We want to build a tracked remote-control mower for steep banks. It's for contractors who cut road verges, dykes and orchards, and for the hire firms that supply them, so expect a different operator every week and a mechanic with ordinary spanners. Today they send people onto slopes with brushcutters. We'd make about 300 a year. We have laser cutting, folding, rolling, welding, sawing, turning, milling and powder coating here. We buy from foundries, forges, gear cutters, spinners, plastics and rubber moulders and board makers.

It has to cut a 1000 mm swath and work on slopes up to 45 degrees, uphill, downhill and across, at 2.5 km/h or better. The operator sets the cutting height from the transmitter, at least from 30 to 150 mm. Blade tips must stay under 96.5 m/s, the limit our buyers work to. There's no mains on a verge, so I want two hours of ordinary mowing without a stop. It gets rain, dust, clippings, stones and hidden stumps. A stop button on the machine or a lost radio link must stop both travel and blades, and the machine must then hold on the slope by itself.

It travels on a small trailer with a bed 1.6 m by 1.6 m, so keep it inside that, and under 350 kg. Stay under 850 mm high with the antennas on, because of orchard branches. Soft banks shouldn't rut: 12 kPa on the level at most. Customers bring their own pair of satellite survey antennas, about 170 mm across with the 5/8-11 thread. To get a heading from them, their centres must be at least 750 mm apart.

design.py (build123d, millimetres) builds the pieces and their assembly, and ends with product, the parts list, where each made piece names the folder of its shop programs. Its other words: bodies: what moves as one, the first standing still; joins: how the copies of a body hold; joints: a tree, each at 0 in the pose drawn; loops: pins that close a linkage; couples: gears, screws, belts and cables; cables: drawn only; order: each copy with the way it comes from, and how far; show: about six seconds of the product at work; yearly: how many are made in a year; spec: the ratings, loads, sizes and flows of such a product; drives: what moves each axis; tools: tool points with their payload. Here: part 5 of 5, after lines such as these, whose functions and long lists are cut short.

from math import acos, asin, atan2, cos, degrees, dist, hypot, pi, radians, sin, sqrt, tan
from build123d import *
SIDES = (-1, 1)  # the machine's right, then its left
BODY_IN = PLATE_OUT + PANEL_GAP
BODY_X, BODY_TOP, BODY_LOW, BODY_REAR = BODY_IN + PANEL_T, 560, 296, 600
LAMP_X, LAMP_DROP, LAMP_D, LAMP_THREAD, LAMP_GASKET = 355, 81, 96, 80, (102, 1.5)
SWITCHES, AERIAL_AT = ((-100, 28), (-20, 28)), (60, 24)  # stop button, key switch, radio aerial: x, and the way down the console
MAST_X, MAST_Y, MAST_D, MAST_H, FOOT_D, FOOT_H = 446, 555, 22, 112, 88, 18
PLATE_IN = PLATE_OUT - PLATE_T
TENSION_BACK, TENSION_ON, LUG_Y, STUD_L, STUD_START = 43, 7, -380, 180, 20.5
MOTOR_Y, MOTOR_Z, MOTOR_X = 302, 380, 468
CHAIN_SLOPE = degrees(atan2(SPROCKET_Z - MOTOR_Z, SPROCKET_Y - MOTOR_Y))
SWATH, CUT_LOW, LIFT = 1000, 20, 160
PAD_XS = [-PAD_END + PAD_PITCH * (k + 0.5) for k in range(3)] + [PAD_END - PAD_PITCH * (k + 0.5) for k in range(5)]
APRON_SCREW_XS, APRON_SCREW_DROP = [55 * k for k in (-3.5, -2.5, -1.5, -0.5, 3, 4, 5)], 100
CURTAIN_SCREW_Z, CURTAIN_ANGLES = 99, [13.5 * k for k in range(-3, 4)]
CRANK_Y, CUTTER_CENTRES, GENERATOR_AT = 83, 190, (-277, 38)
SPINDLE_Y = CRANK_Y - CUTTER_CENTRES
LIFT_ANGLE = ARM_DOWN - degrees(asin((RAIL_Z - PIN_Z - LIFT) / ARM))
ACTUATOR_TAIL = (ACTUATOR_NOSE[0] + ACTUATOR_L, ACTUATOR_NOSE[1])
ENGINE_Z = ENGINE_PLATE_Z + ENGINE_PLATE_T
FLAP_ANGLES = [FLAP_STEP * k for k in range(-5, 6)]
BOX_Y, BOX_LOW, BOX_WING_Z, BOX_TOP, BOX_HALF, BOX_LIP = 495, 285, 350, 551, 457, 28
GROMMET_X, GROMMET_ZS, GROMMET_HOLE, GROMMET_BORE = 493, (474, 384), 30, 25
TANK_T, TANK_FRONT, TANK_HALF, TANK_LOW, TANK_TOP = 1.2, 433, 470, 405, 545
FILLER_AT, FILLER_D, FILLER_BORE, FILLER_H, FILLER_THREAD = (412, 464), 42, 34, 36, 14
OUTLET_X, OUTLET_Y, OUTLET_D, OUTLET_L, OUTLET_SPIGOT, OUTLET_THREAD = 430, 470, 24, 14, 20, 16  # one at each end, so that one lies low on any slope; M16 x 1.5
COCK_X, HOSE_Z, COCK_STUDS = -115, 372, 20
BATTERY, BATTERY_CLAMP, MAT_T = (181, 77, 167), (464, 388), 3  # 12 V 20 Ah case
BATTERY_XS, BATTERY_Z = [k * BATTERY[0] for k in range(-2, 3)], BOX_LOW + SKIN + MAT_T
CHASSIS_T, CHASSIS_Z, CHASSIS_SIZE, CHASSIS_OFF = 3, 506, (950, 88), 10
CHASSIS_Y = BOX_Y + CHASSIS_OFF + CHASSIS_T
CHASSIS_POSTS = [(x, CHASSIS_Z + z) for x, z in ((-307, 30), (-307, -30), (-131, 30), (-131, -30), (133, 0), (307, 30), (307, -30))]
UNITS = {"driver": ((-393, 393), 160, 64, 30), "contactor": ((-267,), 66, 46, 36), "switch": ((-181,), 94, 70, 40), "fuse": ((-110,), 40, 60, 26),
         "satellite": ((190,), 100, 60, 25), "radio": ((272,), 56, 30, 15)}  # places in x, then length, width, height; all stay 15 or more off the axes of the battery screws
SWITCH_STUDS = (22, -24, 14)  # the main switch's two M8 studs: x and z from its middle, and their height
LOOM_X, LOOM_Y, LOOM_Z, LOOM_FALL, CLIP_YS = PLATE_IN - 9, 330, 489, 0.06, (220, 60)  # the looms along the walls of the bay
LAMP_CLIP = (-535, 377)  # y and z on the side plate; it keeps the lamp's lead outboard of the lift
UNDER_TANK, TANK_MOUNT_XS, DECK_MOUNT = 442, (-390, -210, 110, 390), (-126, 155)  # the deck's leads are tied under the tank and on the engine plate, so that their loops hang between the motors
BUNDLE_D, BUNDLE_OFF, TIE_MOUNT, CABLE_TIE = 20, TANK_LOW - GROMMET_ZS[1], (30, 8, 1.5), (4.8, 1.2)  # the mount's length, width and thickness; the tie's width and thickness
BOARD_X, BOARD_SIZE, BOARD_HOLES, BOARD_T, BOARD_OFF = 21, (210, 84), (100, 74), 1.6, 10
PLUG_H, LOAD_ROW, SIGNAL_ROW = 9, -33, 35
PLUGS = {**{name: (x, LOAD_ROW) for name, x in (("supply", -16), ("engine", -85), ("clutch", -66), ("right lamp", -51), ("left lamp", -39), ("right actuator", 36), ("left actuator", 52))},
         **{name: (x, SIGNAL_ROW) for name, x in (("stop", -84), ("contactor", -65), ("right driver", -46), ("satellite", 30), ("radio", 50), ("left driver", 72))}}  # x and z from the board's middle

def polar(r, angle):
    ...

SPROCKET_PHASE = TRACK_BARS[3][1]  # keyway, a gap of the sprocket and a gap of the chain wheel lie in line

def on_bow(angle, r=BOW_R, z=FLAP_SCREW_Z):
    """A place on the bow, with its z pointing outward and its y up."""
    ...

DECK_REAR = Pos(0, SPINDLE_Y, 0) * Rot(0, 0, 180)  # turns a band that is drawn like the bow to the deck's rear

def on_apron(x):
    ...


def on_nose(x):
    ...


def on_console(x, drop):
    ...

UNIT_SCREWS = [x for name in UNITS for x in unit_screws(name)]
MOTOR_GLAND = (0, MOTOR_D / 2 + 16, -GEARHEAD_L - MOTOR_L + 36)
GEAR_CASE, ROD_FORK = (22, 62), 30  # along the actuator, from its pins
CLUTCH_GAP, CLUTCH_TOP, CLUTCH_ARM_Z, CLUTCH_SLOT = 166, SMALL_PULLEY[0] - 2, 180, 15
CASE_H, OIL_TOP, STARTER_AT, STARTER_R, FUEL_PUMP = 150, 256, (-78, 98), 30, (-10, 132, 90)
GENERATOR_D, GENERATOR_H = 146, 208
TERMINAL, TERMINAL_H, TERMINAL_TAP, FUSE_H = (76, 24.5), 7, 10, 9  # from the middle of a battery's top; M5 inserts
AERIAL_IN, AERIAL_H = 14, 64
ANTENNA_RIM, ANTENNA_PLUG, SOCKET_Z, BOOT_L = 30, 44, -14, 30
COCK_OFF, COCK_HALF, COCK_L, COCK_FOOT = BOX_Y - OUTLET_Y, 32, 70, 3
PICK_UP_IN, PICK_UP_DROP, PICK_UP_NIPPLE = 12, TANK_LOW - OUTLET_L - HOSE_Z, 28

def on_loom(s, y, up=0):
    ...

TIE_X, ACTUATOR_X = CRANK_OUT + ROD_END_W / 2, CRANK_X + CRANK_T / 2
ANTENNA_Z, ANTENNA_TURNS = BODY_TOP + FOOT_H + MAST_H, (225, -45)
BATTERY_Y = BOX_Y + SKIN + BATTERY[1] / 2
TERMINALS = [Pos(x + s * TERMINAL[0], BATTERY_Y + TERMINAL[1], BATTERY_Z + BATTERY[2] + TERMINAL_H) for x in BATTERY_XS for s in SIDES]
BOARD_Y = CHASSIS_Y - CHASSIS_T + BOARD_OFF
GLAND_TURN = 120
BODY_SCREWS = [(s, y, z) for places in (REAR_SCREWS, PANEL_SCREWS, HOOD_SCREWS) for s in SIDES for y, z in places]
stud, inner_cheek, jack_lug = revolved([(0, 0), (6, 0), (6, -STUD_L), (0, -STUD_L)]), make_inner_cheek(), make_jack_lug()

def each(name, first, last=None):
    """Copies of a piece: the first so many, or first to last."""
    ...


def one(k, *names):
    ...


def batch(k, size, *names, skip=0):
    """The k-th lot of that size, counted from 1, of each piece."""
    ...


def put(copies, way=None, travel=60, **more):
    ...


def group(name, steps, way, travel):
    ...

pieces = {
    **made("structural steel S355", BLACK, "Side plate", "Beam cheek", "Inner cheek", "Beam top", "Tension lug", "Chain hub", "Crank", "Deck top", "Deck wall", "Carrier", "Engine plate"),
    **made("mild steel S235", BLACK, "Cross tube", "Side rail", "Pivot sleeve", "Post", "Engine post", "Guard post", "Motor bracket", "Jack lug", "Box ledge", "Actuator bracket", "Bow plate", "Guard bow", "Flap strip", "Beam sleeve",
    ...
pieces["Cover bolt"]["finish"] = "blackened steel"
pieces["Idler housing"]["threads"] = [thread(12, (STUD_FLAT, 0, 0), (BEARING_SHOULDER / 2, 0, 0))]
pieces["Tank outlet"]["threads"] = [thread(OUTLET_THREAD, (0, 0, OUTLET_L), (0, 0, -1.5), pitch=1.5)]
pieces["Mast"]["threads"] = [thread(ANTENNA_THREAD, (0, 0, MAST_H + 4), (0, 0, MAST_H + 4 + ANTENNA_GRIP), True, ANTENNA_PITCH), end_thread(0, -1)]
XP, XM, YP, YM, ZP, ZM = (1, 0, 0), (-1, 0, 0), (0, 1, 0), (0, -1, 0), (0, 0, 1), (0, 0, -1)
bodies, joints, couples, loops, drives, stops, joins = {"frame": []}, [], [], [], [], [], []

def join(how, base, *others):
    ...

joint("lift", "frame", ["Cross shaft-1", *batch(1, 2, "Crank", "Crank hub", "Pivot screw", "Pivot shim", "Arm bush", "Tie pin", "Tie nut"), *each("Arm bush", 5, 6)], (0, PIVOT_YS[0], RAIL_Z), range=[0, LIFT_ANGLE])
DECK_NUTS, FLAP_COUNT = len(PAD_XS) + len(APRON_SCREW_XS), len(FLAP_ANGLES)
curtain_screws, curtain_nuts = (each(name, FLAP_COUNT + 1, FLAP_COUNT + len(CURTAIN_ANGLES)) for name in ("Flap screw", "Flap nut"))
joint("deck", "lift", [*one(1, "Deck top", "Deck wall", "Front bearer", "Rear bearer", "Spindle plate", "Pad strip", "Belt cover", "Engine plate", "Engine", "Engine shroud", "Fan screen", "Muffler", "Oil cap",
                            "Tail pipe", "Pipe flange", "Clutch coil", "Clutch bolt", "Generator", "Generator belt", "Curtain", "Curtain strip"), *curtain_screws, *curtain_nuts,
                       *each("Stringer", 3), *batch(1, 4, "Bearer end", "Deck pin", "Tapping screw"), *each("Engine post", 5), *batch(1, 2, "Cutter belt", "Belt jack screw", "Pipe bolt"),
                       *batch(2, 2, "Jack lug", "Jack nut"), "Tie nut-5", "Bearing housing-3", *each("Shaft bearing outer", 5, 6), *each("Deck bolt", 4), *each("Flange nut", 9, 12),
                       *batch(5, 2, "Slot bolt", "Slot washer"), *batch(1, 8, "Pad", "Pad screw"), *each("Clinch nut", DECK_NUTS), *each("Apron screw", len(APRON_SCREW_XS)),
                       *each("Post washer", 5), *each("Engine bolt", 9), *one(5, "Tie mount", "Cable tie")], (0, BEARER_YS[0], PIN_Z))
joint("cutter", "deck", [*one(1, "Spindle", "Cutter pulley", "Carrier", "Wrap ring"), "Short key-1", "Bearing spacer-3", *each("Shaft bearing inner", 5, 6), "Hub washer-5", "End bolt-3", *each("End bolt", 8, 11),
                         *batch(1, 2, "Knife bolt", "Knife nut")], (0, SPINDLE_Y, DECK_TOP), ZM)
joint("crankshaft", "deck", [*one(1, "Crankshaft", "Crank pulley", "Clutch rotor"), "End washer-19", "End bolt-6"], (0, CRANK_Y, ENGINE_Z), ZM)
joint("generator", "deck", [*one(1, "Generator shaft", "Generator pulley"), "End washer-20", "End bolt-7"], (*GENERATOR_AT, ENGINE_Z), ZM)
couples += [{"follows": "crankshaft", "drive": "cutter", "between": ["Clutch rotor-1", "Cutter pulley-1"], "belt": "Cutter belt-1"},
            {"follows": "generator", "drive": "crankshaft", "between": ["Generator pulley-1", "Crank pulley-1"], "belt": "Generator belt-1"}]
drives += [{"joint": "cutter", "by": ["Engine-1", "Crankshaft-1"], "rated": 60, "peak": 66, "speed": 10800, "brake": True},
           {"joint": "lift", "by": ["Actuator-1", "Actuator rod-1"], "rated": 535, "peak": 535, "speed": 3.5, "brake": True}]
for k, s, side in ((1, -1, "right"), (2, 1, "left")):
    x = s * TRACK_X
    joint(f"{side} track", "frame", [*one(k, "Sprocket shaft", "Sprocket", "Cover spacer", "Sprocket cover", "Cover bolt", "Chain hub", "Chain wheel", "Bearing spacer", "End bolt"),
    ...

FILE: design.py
for k in range(1, 7):
    join("press", f"Roller axle-{k}", *batch(k, 2, "Wheel bearing inner"))
    join("press", f"Roller-{k}", *batch(k, 2, "Wheel bearing outer"))
for k in range(1, 5):
    join("weld", f"Crank-{k}", f"Crank hub-{k}")
    join("press", f"Crank-{k}", f"Arm bush-{k}")
    join("press", f"Pivot sleeve-{k}", f"Pivot bush-{k}")
for k, shaft in enumerate(("Sprocket shaft-1", "Sprocket shaft-2", "Spindle-1"), 1):
    join("press", shaft, *batch(k, 2, "Shaft bearing inner"))
    join("press", f"Bearing housing-{k}", *batch(k, 2, "Shaft bearing outer"))
    join("weld", f"Stringer-{k}", "Deck top-1", "Front bearer-1", "Rear bearer-1", f"Engine post-{k}")
join("weld", "Bow plate-1", "Cross tube-1", "Guard bow-1")
join("weld", "Deck top-1", *one(1, "Deck wall", "Front bearer", "Rear bearer", "Spindle plate"))
join("weld", "Carrier-1", "Wrap ring-1")
join("weld", "Tank shell-1", *one(1, "Tank back", "Filler neck"), *each("Tie mount", 4))
join("weld", "Engine plate-1", "Tie mount-5")
for k in range(1, 6):
    join("tie", f"Tie mount-{k}", f"Cable tie-{k}")
join("weld", "Tail pipe-1", "Pipe flange-1")
join("weld", "Hood-1", *one(1, "Right mesh", "Middle mesh", "Left mesh"))
join("press", "Deck top-1", *each("Clinch nut", DECK_NUTS))
join("press", "Rear box-1", *batch(1, 9, "Clinch nut", skip=DECK_NUTS), *each("Chassis standoff", len(CHASSIS_POSTS)), *each("Cock stud", 2))
join("press", "Electronics plate-1", *each("Board standoff", 6), *each("Unit nut", len(UNIT_SCREWS)))
join("glue", "Rear box-1", "Battery mat-1", *each("Foam pad", 2))
join("snap", "Rear box-1", *each("Grommet", 4))
join("rests", "Rear cover-1", "Transmitter-1")
join("rests", "Tank shell-1", "Transmitter-1")


# ---- Order of assembly. Every screw of M5 or more that has no nylon, jam or spring lock goes in with medium thread-locker.
# Each weldment is coated before anything is pressed or screwed into it, a step that the order leaves out
def out_of(place):
    """The way that a place's z points."""
    return tuple(round(v, 5) for v in Plane(place).z_dir)


def bearing(kind, k):
    return one(k, f"{kind} bearing inner", f"{kind} bearing outer")


def shaft_unit(k, shaft, nose, tail):
    """Housing, bearings, spacer and shaft; nose is the way that the housing's nose points."""
    return [put(f"Bearing housing-{k}"), put(bearing("Shaft", 2 * k), nose, 40), put(f"Bearing spacer-{k}", tail, 70), put(bearing("Shaft", 2 * k - 1), tail, 40), put(shaft, nose, 150)]


def wheel_unit(hub, axle_copy, first):
    return [put(hub), put(bearing("Wheel", first), XM, 40), put(axle_copy, XP, 150), put(bearing("Wheel", first + 1), XP, 60)]


PAIR = ((1, XM, XP), (2, XP, XM))  # copy, outboard, inboard
order = [put("Side plate-1"), put(each("Cross tube", 2), XP), put("Side plate-2", XP)]
for k, out, back in PAIR:
    order += [put(f"Side rail-{k}", back), put([f"Pivot sleeve-{k}", f"Pivot sleeve-{k + 2}"], out), put(batch(k, 7, "Post"), out, 20),
              put([*one(k, "Motor bracket", "Box ledge"), *batch(k, 2, "Guard post")], back), put(f"Jack lug-{k}", back), put(f"Actuator bracket-{k}", ZP)]
order += group("bow", [put("Bow plate-1"), put("Guard bow-1", ZM)], ZM, 60)
order += [put([f"Pivot bush-{k}", f"Pivot bush-{k + 2}", f"Arm bush-{6 + k}"], back, 40) for k, out, back in PAIR]
order += group("front cranks", [put("Cross shaft-1"), *(put(f"{name}-{k}", out, 40) for name in ("Crank", "Crank hub", "Arm bush") for k, out, back in PAIR),
                                *(put(f"Arm bush-{4 + k}", out, 20) for k, out, back in PAIR)], ZP, 300)
for k, out, back in PAIR:
    order += group(f"rear crank {k}", [put(f"Crank-{k + 2}"), put(f"Crank hub-{k + 2}", out, 40), put(f"Arm bush-{k + 2}", out, 20)], back, 80)
    order += [put([f"Pivot shim-{k}", f"Pivot shim-{k + 2}"], ZP, 40), put([f"Pivot screw-{k}", f"Pivot screw-{k + 2}"], out, 80)]
power = [put(one(1, "Engine", "Engine shroud", "Fan screen", "Muffler", "Oil cap", "Crankshaft")), *group("engine plate", [put("Engine plate-1"), put(each("Jack lug", 3, 4), ZM, 20), put("Tie mount-5", ZP, 20)], ZM, 100),
         put(each("Engine bolt", 6, 9), ZM, 40), put("Crank pulley-1", ZM, 90), put(one(1, "Clutch rotor", "Clutch coil"), ZM, 100), put("End washer-19", ZM, 30), put("End bolt-6", ZM, 40),
         put("Clutch bolt-1", ZM, 80), put("Tie nut-5", ZP, 20), put(one(1, "Generator", "Generator shaft"), ZP, 80), put(each("Slot washer", 9, 10), ZM, 20), put(each("Slot bolt", 9, 10), ZM, 40),
         put("Generator pulley-1", ZM, 40), put("End washer-20", ZM, 20), put("End bolt-7", ZM, 40),
         put("Generator belt-1", in_place="wound")]
curtain = [put("Curtain-1", YP, 20), put("Curtain strip-1", YP, 20)]
for angle, bolt, lock in zip(CURTAIN_ANGLES, curtain_screws, curtain_nuts):
    curtain += [put(bolt, out_of(DECK_REAR * on_bow(angle)), 20), put(lock, out_of(on_bow(angle)), 20)]
deck = [put("Deck top-1"), put("Deck wall-1", ZM, 120), put("Spindle plate-1", ZP),
        *(step for k, name in ((1, "Front"), (3, "Rear")) for step in group(f"{name.lower()} bearer", [put(f"{name} bearer-1"), put(f"Bearer end-{k}", XM), put(f"Bearer end-{k + 1}", XP)], ZP, 60)),
        put(each("Stringer", 3), ZP), put(each("Engine post", 5), ZP, 20), put(each("Clinch nut", len(PAD_XS)), ZM, 10),
        put(each("Clinch nut", len(PAD_XS) + 1, DECK_NUTS), out_of(on_apron(0) * Rot(180, 0, 0)), 10), put(each("Apron screw", len(APRON_SCREW_XS)), out_of(on_apron(0)), 20), *curtain,
        *group("spindle", shaft_unit(3, "Spindle-1", ZM, ZP), ZM, 150), put(each("Deck bolt", 4), ZM, 110), put(each("Flange nut", 9, 12), ZP, 30), put("Short key-1", XP, 20), put("Cutter pulley-1", ZP, 50),
        put("Hub washer-5", ZP, 30), put("End bolt-3", ZP, 40), *group("engine", power, ZP, 120), put(each("Cutter belt", 2), in_place="wound"),
        put(each("Jack nut", 3, 4), YP, 20), put(each("Belt jack screw", 2), YP, 60), put(each("Post washer", 5), ZP, 20), put(each("Engine bolt", 5), ZP, 40),
        put("Belt cover-1", path=[[0, 0, 2], [0, -290, 0]]), put(each("Tapping screw", 4), ZP, 20),
        *group("tail pipe", [put("Tail pipe-1"), put("Pipe flange-1", XP, 20)], ZP, 60), put(each("Pipe bolt", 2), XM, 30),
        *group("cutter bar", [put("Carrier-1"), put("Wrap ring-1", ZP), put(each("Knife", 2), ZM, 20), put(each("Knife bolt", 2), ZM, 50), put(each("Knife nut", 2), ZP, 40)], ZM, 80),
        put(each("End bolt", 8, 11), ZM, 40), put(each("Pad", 8), ZP, 40), put("Pad strip-1", ZP, 30), put(each("Pad screw", 8), ZP, 30)]
order += group("deck", deck, ZM, 520)
for k, out, back in PAIR:
    tie = [put(f"Tie rod-{k}"), put(f"Lock nut-{k}", YM), put(f"Lock nut-{k + 2}", YP), put(f"Rod end-{k}", YM), put(f"Rod end-{k + 2}", YP)]
    order += [put([f"Deck pin-{k}", f"Deck pin-{k + 2}"], out, 140), {"group": f"tie rod {k}", "steps": tie}, put(f"@tie rod {k}", path=[[2 * out[0], 0, 0], [0, 0, 150]]), put([f"Tie pin-{k}", f"Tie pin-{k + 2}"], out, 100),
              put([f"Tie nut-{k}", f"Tie nut-{k + 2}"], back, 20), put(one(k, "Actuator", "Actuator rod"), ZP, 120),
              put([f"Actuator pin-{k}", f"Actuator pin-{k + 2}"], back, 80), put([f"Pin nut-{k}", f"Pin nut-{k + 2}"], out, 20)]
for k, out, back in PAIR:
    key, other_key, along_chain = ((0, *(round(v, 5) for v in polar(1, angle))) for angle in (SPROCKET_PHASE, SPROCKET_PHASE + 180, CHAIN_SLOPE))
    motor = [put(one(k, "Gearhead", "Gearhead shaft", "Drive motor", "Motor brake")), put(f"Chain pinion-{k}", out, 40), put(f"End washer-{16 + k}", out, 20), put(f"End bolt-{3 + k}", out, 40)]
    keys = [put(batch(2 * k - 1, 2, "Long key"), key, 20), put(batch(2 * k, 2, "Long key"), other_key, 20)]
    order += [*group(f"sprocket shaft {k}", [*shaft_unit(k, f"Sprocket shaft-{k}", out, back), *keys], out, 120), put(batch(k, 4, "Flange bolt"), out, 90), put(batch(k, 4, "Flange nut"), back, 30),
              *group(f"chain wheel {k}", [put(f"Chain hub-{k}"), put(f"Chain wheel-{k}", back, 50)], back, 80), put(f"Hub washer-{2 + k}", back, 20), put(f"End bolt-{k}", back, 40),
              *group(f"gear motor {k}", motor, back, 48), put(batch(k, 4, "Slot washer"), out, 70), put(batch(k, 4, "Slot bolt"), out, 70), put(f"Chain-{k}", in_place="wound"),
              put(f"Jack nut-{k}", along_chain, 20), put(f"Jack screw-{k}", along_chain, 40),
              {"group": f"chain case {k}", "steps": [put(f"Chain guard-{k}"), put(f"Guard wall-{k}", out, 20)]}, put(f"@chain case {k}", path=[[100 * back[0], 0, 0], [0, 0, -200]]), put(batch(k, 2, "Guard screw"), back, 20)]
    beam = [put(f"Beam cheek-{k}"), put([*batch(k, 2, "Tension lug"), *batch(k, 6, "Beam sleeve")], back, 20), put(f"Beam top-{k}", ZP, 20), put(f"Inner cheek-{k}", back, 20),
            put(f"Tension nut-{2 * k - 1}", ZM, 80)]
    for n in range(3 * k - 2, 3 * k + 1):
        beam += group(f"roller {n}", [*wheel_unit(f"Roller-{n}", f"Roller axle-{n}", 2 * n - 1), put(f"Roller spacer-{2 * n - 1}", XM, 40), put(f"Roller spacer-{2 * n}", XP, 40)], ZM, 80)
    beam += [put(batch(k, 6, "Plate nut")[t::2], path=[[step, 0, 0], [0, 10, 0], [0, 0, -70]]) for t, step in enumerate((3, -3))]
    beam += [put(batch(k, 6, name)[t::2], way, 40) for name in ("Roller plate", "Plate screw", "End washer", "Axle screw") for t, way in enumerate((XM, XP))]
    beam += group(f"idler {k}", [*wheel_unit(f"Idler housing-{k}", f"Idler axle-{k}", 11 + 2 * k), put(f"Tension stud-{k}", YP, 40), put(f"Lock nut-{4 + k}", YP, STUD_L)], YM, STUD_L + 80)
    beam += [put(f"Tension nut-{2 * k}", YP, 40)]
    beam += [put(copy, way, 50) for t, way in enumerate((XM, XP)) for copy in (f"Idler wheel-{2 * k - 1 + t}", f"End washer-{11 + 2 * k + t}", f"Idler screw-{2 * k - 1 + t}")]
    order += [*group(f"track unit {k}", beam, out, 100), put(batch(k, 6, "Beam screw"), out, 130), put(f"Stay screw-{k}", out, 30),
              *(put(copy, out, 90) for copy in (*one(k, "Sprocket", "Cover spacer"), f"Hub washer-{k}", *one(k, "Sprocket cover", "Cover bolt")))]
tank = [put("Tank shell-1"), put("Filler neck-1", ZP, 20), put([*each("Tank outlet", 2), *each("Tie mount", 4)], ZM, 20), put("Tank end-1", XM, 20), put("Tank end-2", XP, 20), put("Tank back-1", YP, 20), put(each("Pick-up", 2), ZM, 40)]
electronics = [put("Electronics plate-1"), put([*each("Board standoff", 6), *each("Unit nut", len(UNIT_SCREWS))], YM, 20),
               put([*each("Motor driver", 2), *one(1, "Main switch", "Contactor", "Fuse holder", "Satellite receiver", "Radio receiver", "Control board")], YP),
               put([*each("Unit screw", len(UNIT_SCREWS)), *each("Board screw", 6)], YP)]
box = [put("Rear box-1"), put([*batch(1, 4, "Clinch nut", skip=DECK_NUTS), *each("Cock stud", 2)], YP, 20),
       put([*batch(1, 5, "Clinch nut", skip=DECK_NUTS + 4), *each("Chassis standoff", len(CHASSIS_POSTS)), *each("Grommet", 4)], YM, 20),
       put("Fuel cock-1", YM, 30), put(each("Cock nut", 2), YM, 20), *group("tank", tank, YM, 30), put(each("Tank screw", 4), YM, 80)]
order += [*group("rear box", box, ZP, 300), put(each("Box shim", 4), YP, 70), *(put(batch(k, 2, name), back, 20) for name in ("Box washer", "Box screw") for k, out, back in PAIR),
          *group("electronics", electronics, YP, 100), put(each("Chassis screw", len(CHASSIS_POSTS)), YP), put(["Battery mat-1", *each("Foam pad", 2)], YP, 120), put(each("Battery", 5), YP, 120),
          put(each("Clamp spacer", 2), YP, 100), put("Battery clamp-1", YP), put(each("Clamp screw", 2), YP, 110),
          put([*each("Terminal screw", len(TERMINALS)), *each("Terminal fuse", 2), "Battery sensor-1"], ZP, 20), put(each("Fuse screw", 3), ZP, 30), put(each("Cable tie", 5), in_place="tied")]
for k, out, back in PAIR:
    pads = [f"Panel pad-{n}" for n, (s, y, z) in enumerate(BODY_SCREWS, 1) if s == out[0]]
    order += [put(pads, out, 10), put(f"Cable clip-{4 + k}", back, 10)]
    join("glue", f"Side plate-{k}", *pads, f"Cable clip-{4 + k}")
console = [out_of(on_console(0, 0)), tuple(-v for v in out_of(on_console(0, 0)))]
nose = [out_of(on_nose(0)), tuple(-v for v in out_of(on_nose(0)))]
cover = [put("Rear cover-1"), put("Rear cheek-1", XM, 20), put("Rear cheek-2", XP, 20), put(one(1, "Stop button", "Key switch", "Radio aerial"), console[0]),
         put([*each("Switch nut", 2), "Aerial nut-1"], console[1], 48)]
hood = [put("Hood-1"), put(one(1, "Right mesh", "Middle mesh", "Left mesh"), ZM, 40), put("Hood cheek-1", XM, 20), put("Hood cheek-2", XP, 20),
        put(batch(1, 2, "Lamp", "Lamp lens", "Lamp gasket"), nose[0], 50), put(each("Lamp nut", 2), nose[1], 50)]
order += [*group("rear cover", cover, YP, 160), put(each("Guard screw", 5, 7), YP, 20)]
for (k, out, back), side in zip(PAIR, ("Right", "Left")):
    order += group(f"panel {k}", [put(f"{side} panel-1"), put(batch(k, 2, "Cable clip"), back, 10)], out, 40)
    join("glue", f"{side} panel-1", *batch(k, 2, "Cable clip"))
flaps = each("Flap", len(FLAP_ANGLES) - 1)
order += [put([*flaps, "Pointed flap-1"], YM, 30), put("Flap strip-1", YM, 90)]
for n, angle in enumerate(FLAP_ANGLES, 1):
    order += [put(f"Flap screw-{n}", out_of(on_bow(angle)), 20), put(f"Flap nut-{n}", path=[[10 * v for v in out_of(on_bow(angle + 180))], [0, 0, -90], [0, -200, 0]])]
order += group("hood", hood, YM, 620)
for k, out, back in PAIR:
    order += [put([f"Panel screw-{k}", *batch(k, 2, "Panel screw", skip=2), *batch(k, 2, "Panel screw", skip=6)], out, 20), put(f"Track-{k}", in_place="wound"),
              *group(f"antenna {k}", [put(f"Magnet foot-{k}"), put(f"Mast-{k}", ZP, 30), put(one(k, "Antenna", "Antenna dome", "Antenna plug"), ZP, 40)], ZP, 40)]
order += [put("Fuel cap-1", ZP, 30), put([*one(1, "Transmitter", "Transmitter screen", "Transmitter keys"), *batch(1, 2, "Gimbal", "Transmitter switches", "Transmitter buttons")], ZP)]

def rounded(body, points, radius):
    """Points with directions along a way of straights and bends."""
    p = [Vector(*q) for q in points]
    ways = [(b - a).normalized() for a, b in zip(p, p[1:])]
    reach = [0, *(radius * tan(radians(u.get_angle(v)) / 2) for u, v in zip(ways, ways[1:])), 0]
    fit = [min(1, ((b - a).length - 1) / (r + s or 1)) for a, b, r, s in zip(p, p[1:], reach, reach[1:])]
    marks = [(p[0], ways[0])]
    for k in range(1, len(p) - 1):
        back = reach[k] * min(fit[k - 1], fit[k])
        marks += [(p[k] - ways[k - 1] * back, ways[k - 1]), (p[k] + ways[k] * back, ways[k])]
    return [[body, [round(v, 1) for v in at], [round(v, 3) for v in way]] for at, way in (*marks, (p[-1], ways[-1]))]


def cable(d, points, finish="black rubber", bend=0, to=None, last=()):
    """A cable on the frame; it may hang in a slack loop to its last points, which lie on another body."""
    radius = bend or 3.5 * d
    return {"d": d, "finish": finish, "through": rounded("frame", points, radius) + (rounded(to, last, radius) if to else [])}


def rise(at, y):
    """From a socket rearward into the cable way at y."""
    return [at, (at[0], y, at[2])]


def socket(name, dx, y, k=0, dz=0):
    return rise((UNITS[name][0][k] + dx, CHASSIS_Y + UNITS[name][3] - (6 if abs(dz) > 7 else 0), CHASSIS_Z + dz), y)


def plug(name, y, dx=0):
    return rise((BOARD_X + PLUGS[name][0] + dx, BOARD_Y + BOARD_T + PLUG_H, CHASSIS_Z + PLUGS[name][1]), y)


def pole(k, sign, y, dx=0, up=0):
    return rise((BATTERY_XS[k] - sign * TERMINAL[0] + dx, BATTERY_Y + TERMINAL[1] + 6, TERMINAL_Z + up), y)


def stud(s, y):
    """From a stud of the main switch; the batteries' is on the left."""
    return rise((UNITS["switch"][0][0] + s * SWITCH_STUDS[0], CHASSIS_Y + UNITS["switch"][3] + SWITCH_STUDS[2], CHASSIS_Z + SWITCH_STUDS[1]), y)


def switch_lug(k, side):
    """From a switch of the console sideways, and down."""
    at = (on_console(*SWITCHES[k]) * Pos(0, 0, -36)).position
    return [(at.X + side * 10.5, at.Y, at.Z), (at.X + side * 28, at.Y, at.Z), (at.X + side * 28, WAY, at.Z - 40)]


def service_loop(start, far, y, end):
    """From the rear cover to the box by a hairpin under the console, so that the cover can be drawn off and laid down while it is wired."""
    return [*start, (start[-1][0], y, LOOP_ZS[0]), (far, y, LOOP_ZS[0]), (far, y, LOOP_ZS[1]), (end[0][0], y, LOOP_ZS[1]), *end[::-1]]


def to_wing(start, s, lane, low, dx, dz):
    """Down behind the batteries, along the lane at that height and forward through a grommet; dx is outboard."""
    x, z, y = s * (GROMMET_X + dx), GROMMET_ZS[low] + dz, start[-1][1]
    return [*start, (start[-1][0], y, lane), *([(x, y, lane), (x, BOX_Y + 20, z)] if low else [(s * (GROMMET_X - 90), y, lane), (x, y, z)]), (x, UNDER_TANK - dx if low else TANK_FRONT - 40, z)]


def to_deck(d, way, x, at, **more):
    """Along under the tank, and in a slack loop to a terminal on the deck."""
    y, z = way[-1][1:]
    return cable(d, [*way, (x, y, z), (x, y, z - 4 * d - 10)], to="deck", last=[(at[0], at[1] + 45, at[2]), at], **more)


def to_generator(d, way, x, height, finish):
    """Along under the tank, in a slack loop to the tie on the engine plate, and on to the generator; it keeps its place in the bundle."""
    y, z = way[-1][1:]
    dx, dz = UNDER_TANK - y, z - GROMMET_ZS[1]
    tied = [(DECK_MOUNT[0] + dx, DECK_MOUNT[1] + off, ENGINE_Z + BUNDLE_OFF + dz) for off in (60, -35 - dx)]
    lead = [(GENERATOR_AT[0] + u, GENERATOR_AT[1] + v, ENGINE_Z + height) for u, v in (polar(GENERATOR_D / 2 + off, 45) for off in (30, 0))]
    return cable(d, [*way, (x, y, z), (x, y, z - 45)], finish, to="deck", last=tied + lead)


ORANGE, PLUS = "#f07a12 rubber", "#b81414 rubber"
WAY, TERMINAL_Z = 589, BATTERY_Z + BATTERY[2] + 4  # y of the cable way behind the units
LOOP_ZS, ON_FUSE = (462, 430), TERMINAL_H + 1
cables = [cable(7, [(x + TERMINAL[0] + 7, BATTERY_Y + TERMINAL[1], TERMINAL_Z), (x + BATTERY[0] - TERMINAL[0] - 7, BATTERY_Y + TERMINAL[1], TERMINAL_Z)]) for x in BATTERY_XS[:3]]
charge_in, charge_out, low_fuse_in, low_fuse_out = (socket("fuse", 0, y, dz=dz) for y, dz in ((WAY - 8, -4), (568, 3), (560, -24), (556, -16)))
aerial_foot = (on_console(*AERIAL_AT) * Pos(0, 0, -AERIAL_IN)).position
cables += [
    cable(7, [*pole(0, 1, WAY + 3, up=ON_FUSE), (-215, WAY + 3, TERMINAL_Z + ON_FUSE), *stud(1, WAY + 3)[::-1]], PLUS),
    cable(7, [*stud(-1, WAY - 2), *socket("contactor", 12, WAY - 2)[::-1]], PLUS),
    cable(7, [*socket("contactor", -12, 575), *socket("driver", 30, 575)[::-1]], PLUS),
    cable(7, [*socket("contactor", -4, WAY + 4), (-250, WAY + 4, 471), (-200, WAY + 14, 471), (300, WAY + 14, 471), *socket("driver", -30, WAY + 6, 1)[::-1]], PLUS),
    cable(7, [*pole(3, -1, WAY, up=ON_FUSE), (300, WAY, TERMINAL_Z + ON_FUSE), *socket("driver", -20, WAY, 1)[::-1]]),
    cable(7, [*socket("driver", -10, WAY + 10, 1, 3), (300, WAY + 15, 480), (-300, WAY + 15, 480), *socket("driver", 20, WAY + 10, 0, 3)[::-1]]),
    cable(6, [*charge_out, (-128, 572, 509), (-140, 586, 484), *stud(1, 586)[::-1]], PLUS),
    cable(5, [*pole(3, -1, WAY + 9, 4, ON_FUSE), *pole(4, -1, WAY + 9, -4)[::-1]]),
    cable(4, [*pole(4, 1, 580, -4, ON_FUSE), (low_fuse_in[0][0] + 50, 580, TERMINAL_Z + 2), (low_fuse_in[0][0], 580, low_fuse_in[0][2]), low_fuse_in[0]], PLUS),
    cable(4, service_loop(switch_lug(1, -1), 110, 601, [low_fuse_out[0], (low_fuse_out[0][0], WAY, low_fuse_out[0][2])]), PLUS),
    cable(4, service_loop(switch_lug(1, 1), 230, 606, plug("supply", WAY + 6, 3.6)), PLUS),
    cable(4, [*pole(4, -1, 582), (60, 582, TERMINAL_Z), *plug("supply", 582, -3.6)[::-1]]),
    cable(5, service_loop(switch_lug(0, -1), -290, 606, plug("stop", 560)), bend=15),
    cable(3, service_loop([tuple(aerial_foot), (aerial_foot.X, aerial_foot.Y - 14, aerial_foot.Z - 2), (aerial_foot.X, WAY - 10, 490)], 400, 611, socket("radio", 8, WAY))),
    cable(4, [*plug("contactor", 545), (-130, 551, 546), (-230, 560, 546), *socket("contactor", 0, 562, dz=16)[::-1]]),
    cable(5, [*plug("right driver", 551), (-125, 551, 541), (-300, 570, 541), *socket("driver", 0, 570)[::-1]]),
    cable(5, [*plug("left driver", 575), *socket("driver", 0, 575, 1)[::-1]]),
    cable(4, [*plug("satellite", 552), *socket("satellite", -25, 552)[::-1]]),
    cable(4, [*plug("radio", 558), *socket("radio", -8, 558)[::-1]]),
]
for k, (s, side) in enumerate(zip(SIDES, ("right", "left"))):
    gland = [(s * (MOTOR_X + MOTOR_GLAND[2]), MOTOR_Y + y, MOTOR_Z + z) for y, z in (polar(MOTOR_GLAND[1] + off, GLAND_TURN) for off in (62, 0))]
    x, z = s * (GROMMET_X - 6), GROMMET_ZS[0]
    eye = (s * ACTUATOR_X, ACTUATOR_TAIL[0] - GEAR_CASE[0], ACTUATOR_TAIL[1] + 45)
    lamp_back = (on_nose(s * (LAMP_X + 32)) * Pos(0, 0, -23)).position
    clipped = [(s * (LOOM_X + PLATE_IN - BODY_IN), y, LAMP_CLIP[1]) for y in (LAMP_CLIP[0] + 20, lamp_back.Y)]
    cables += [
        cable(10, [*socket("driver", 15 * s, WAY, k), (x, WAY, z), (x, TANK_FRONT - 30, z), *gland], ORANGE, 40),
        cable(6, [*to_wing(plug(f"{side} actuator", WAY - 5), s, 436, 0, 5.5, 4), on_loom(s, LOOM_Y, 3), on_loom(s, 20, 3), (s * (LOOM_X - 20), -30, eye[2] + 5)],
              to=f"{side} actuator", last=[(eye[0], eye[1] + 30, eye[2]), eye]),
        cable(5, [*to_wing(plug(f"{side} lamp", WAY + 2), s, 436, 0, 5.5, -3.5), on_loom(s, LOOM_Y, -3), on_loom(s, -250, -3), *clipped, tuple(lamp_back)]),
    ]
right_plug, left_plug = ((s * MAST_X + x, MAST_Y + y, ANTENNA_Z + SOCKET_Z - BOOT_L) for s, (x, y) in zip(SIDES, (polar(ANTENNA_PLUG, turn) for turn in ANTENNA_TURNS)))
starter = (STARTER_AT[0], CRANK_Y + STARTER_AT[1] + STARTER_R, ENGINE_Z + 110)
on_case = lambda x, r, z: (x, CRANK_Y + sqrt(r * r - x * x), z)
cables += [
    cable(4, [right_plug, (*right_plug[:2], BODY_TOP + 35), (-440, 430, BODY_TOP + 25), (-410, 405, 500), (-410, 408, GROMMET_ZS[1] + 8), (6 - GROMMET_X, UNDER_TANK, GROMMET_ZS[1] + 8),
              (6 - GROMMET_X, BOX_Y + 30, GROMMET_ZS[1] + 8), (6 - GROMMET_X, 580, 446), (150, 580, 446), *socket("satellite", 0, 580)[::-1]], bend=30),
    cable(4, [left_plug, (*left_plug[:2], BODY_TOP + 35), (GROMMET_X - 4, 455, BODY_TOP + 15), (GROMMET_X, 455, GROMMET_ZS[0] + 9.5), (GROMMET_X, 572, GROMMET_ZS[0] + 9.5), (440, 572, 530),
              (230, 572, 530), *socket("satellite", 25, 572)[::-1]], bend=20),
    to_generator(6, to_wing(charge_in, -1, 418, 1, 4.5, -4.5), -165, 44, ORANGE),
    to_generator(6, to_wing(socket("driver", 40, 580, dz=-5), -1, 410, 1, -4.5, -4.5), -175, 36, "black rubber"),
    to_generator(4, to_wing(pole(3, -1, WAY - 4, -4, ON_FUSE), -1, 426, 1, 4.5, 4.5), -155, 52, "black rubber"),
    to_deck(7, to_wing(pole(4, 1, WAY + 4, up=ON_FUSE), 1, 410, 1, -4.5, -4.5), -60, starter),
    to_deck(7, to_wing(pole(4, -1, WAY + 4, 3), 1, 402, 1, 4.5, -4.5), 40, on_case(40, 112, ENGINE_Z + 55)),
    to_deck(6, to_wing(plug("engine", WAY), 1, 426, 1, 4.5, 4.5), 70, on_case(62, 112, ENGINE_Z + 110)),
    to_deck(5, to_wing(plug("clutch", WAY + 3), 1, 419, 1, -4.5, 4.5), 20, on_case(20, 65, CLUTCH_GAP + 14)),
    # fuel hoses: from both ends of the tank to the cock, and on to the engine's pump
    *(cable(11, [(s * (OUTLET_X - PICK_UP_NIPPLE), OUTLET_Y, HOSE_Z), (COCK_X + s * COCK_HALF, OUTLET_Y, HOSE_Z)]) for s in SIDES),
    cable(11, [(COCK_X, BOX_Y - COCK_L, HOSE_Z), (COCK_X, BOX_Y - COCK_L - 10, HOSE_Z)], to="deck",
          last=[(FUEL_PUMP[0], CRANK_Y + FUEL_PUMP[1] + off, ENGINE_Z + FUEL_PUMP[2]) for off in (40, 0)]),
]

product = {
    "name": "Tracked remote-control slope mower, 1000 mm cut",
    "yearly": 300,
    "pieces": pieces, "bodies": bodies, "joins": joins, "joints": joints, "loops": loops, "couples": couples, "drives": drives, "order": order,
    # Travel rail, 48 V, 115 A peak: batteries 1 to 4 in series, 125 A fuse on the plus pole, main switch, contactor, two drivers; 16 mm2, red and black.
    #   The contactor precharges the drivers through its resistor, and the controller reads its mirror contact before each start.
    #   The generator feeds 56 V 45 A by 10 mm2 through a 60 A fuse to the batteries' side of the main switch. By the sensor on the minus pole its regulator holds their charge to 6 A.
    #   Each driver feeds its gear motor by one orange cable: three phases of 4 mm2, three Hall sensors, and the brake, which it switches but doesn't supply.
    # Service rail, 12 V, 25 A: battery 5, 30 A fuse, key switch, control board; 4 mm2. The engine's coil charges it through the starter's cables, 16 mm2, 90 A when cranking, behind a 125 A fuse on its terminal.
    #   The board's relays feed both actuators (6 A each, fuse 15 A), the blade clutch (4.2 A, 7.5 A), the starter's solenoid (3 A, 7.5 A) and both lamps (0.75 A each, 3 A), each by a cable of its own.
    #   One pole of the stop button drops the run relay, which feeds all of them but the lamps. The other cuts the contactor's coil, both brakes (1 A each), the other relays' coils and the kill relay (fuse 5 A),
    #   whose resting contact earths the engine's magneto. A watchdog circuit on the board, outside the controller, has a relay contact in series with each pole,
    #   and opens both when the controller's answers or the radio receiver's pulses cease. So button, key or a lost radio link stops tracks, engine, knives and lift, and none of them needs firmware.
    # Logic rail, 5 V, 0.6 A, from the board: controller, radio receiver with its aerial outside, satellite receiver with its two antennas, and the drivers' inputs.
    # Cable lugs, plugs and terminal boots are left out: each cable ends on its terminal or socket
    "cables": cables,
    "tools": [{"on": "Knife-2", "at": [SWATH / 2, SPINDLE_Y, CUT_LOW], "payload_kg": 0}],
    "show": [{"move": {"lift": LIFT_ANGLE}, "seconds": 1.2}, {"move": {"lift": 15, "cutter": 720}, "seconds": 1},
             {"move": {"right track": 360, "left track": 360, "cutter": 2880}, "seconds": 2.4, "steady": True},
             {"move": {"right track": 540, "left track": 180, "cutter": 4320}, "seconds": 1.4, "steady": True}],
    "spec": {"size": [1420, None, None], "grams": 280000, "volts": 48,
             "flows": [{"of": "petrol", "bar": 0.1, "in": [*FILLER_AT, TANK_TOP + FILLER_H - 3], "out": [s * (OUTLET_X - PICK_UP_NIPPLE + 2), OUTLET_Y, HOSE_Z], "bore": 3} for s in SIDES]},
}
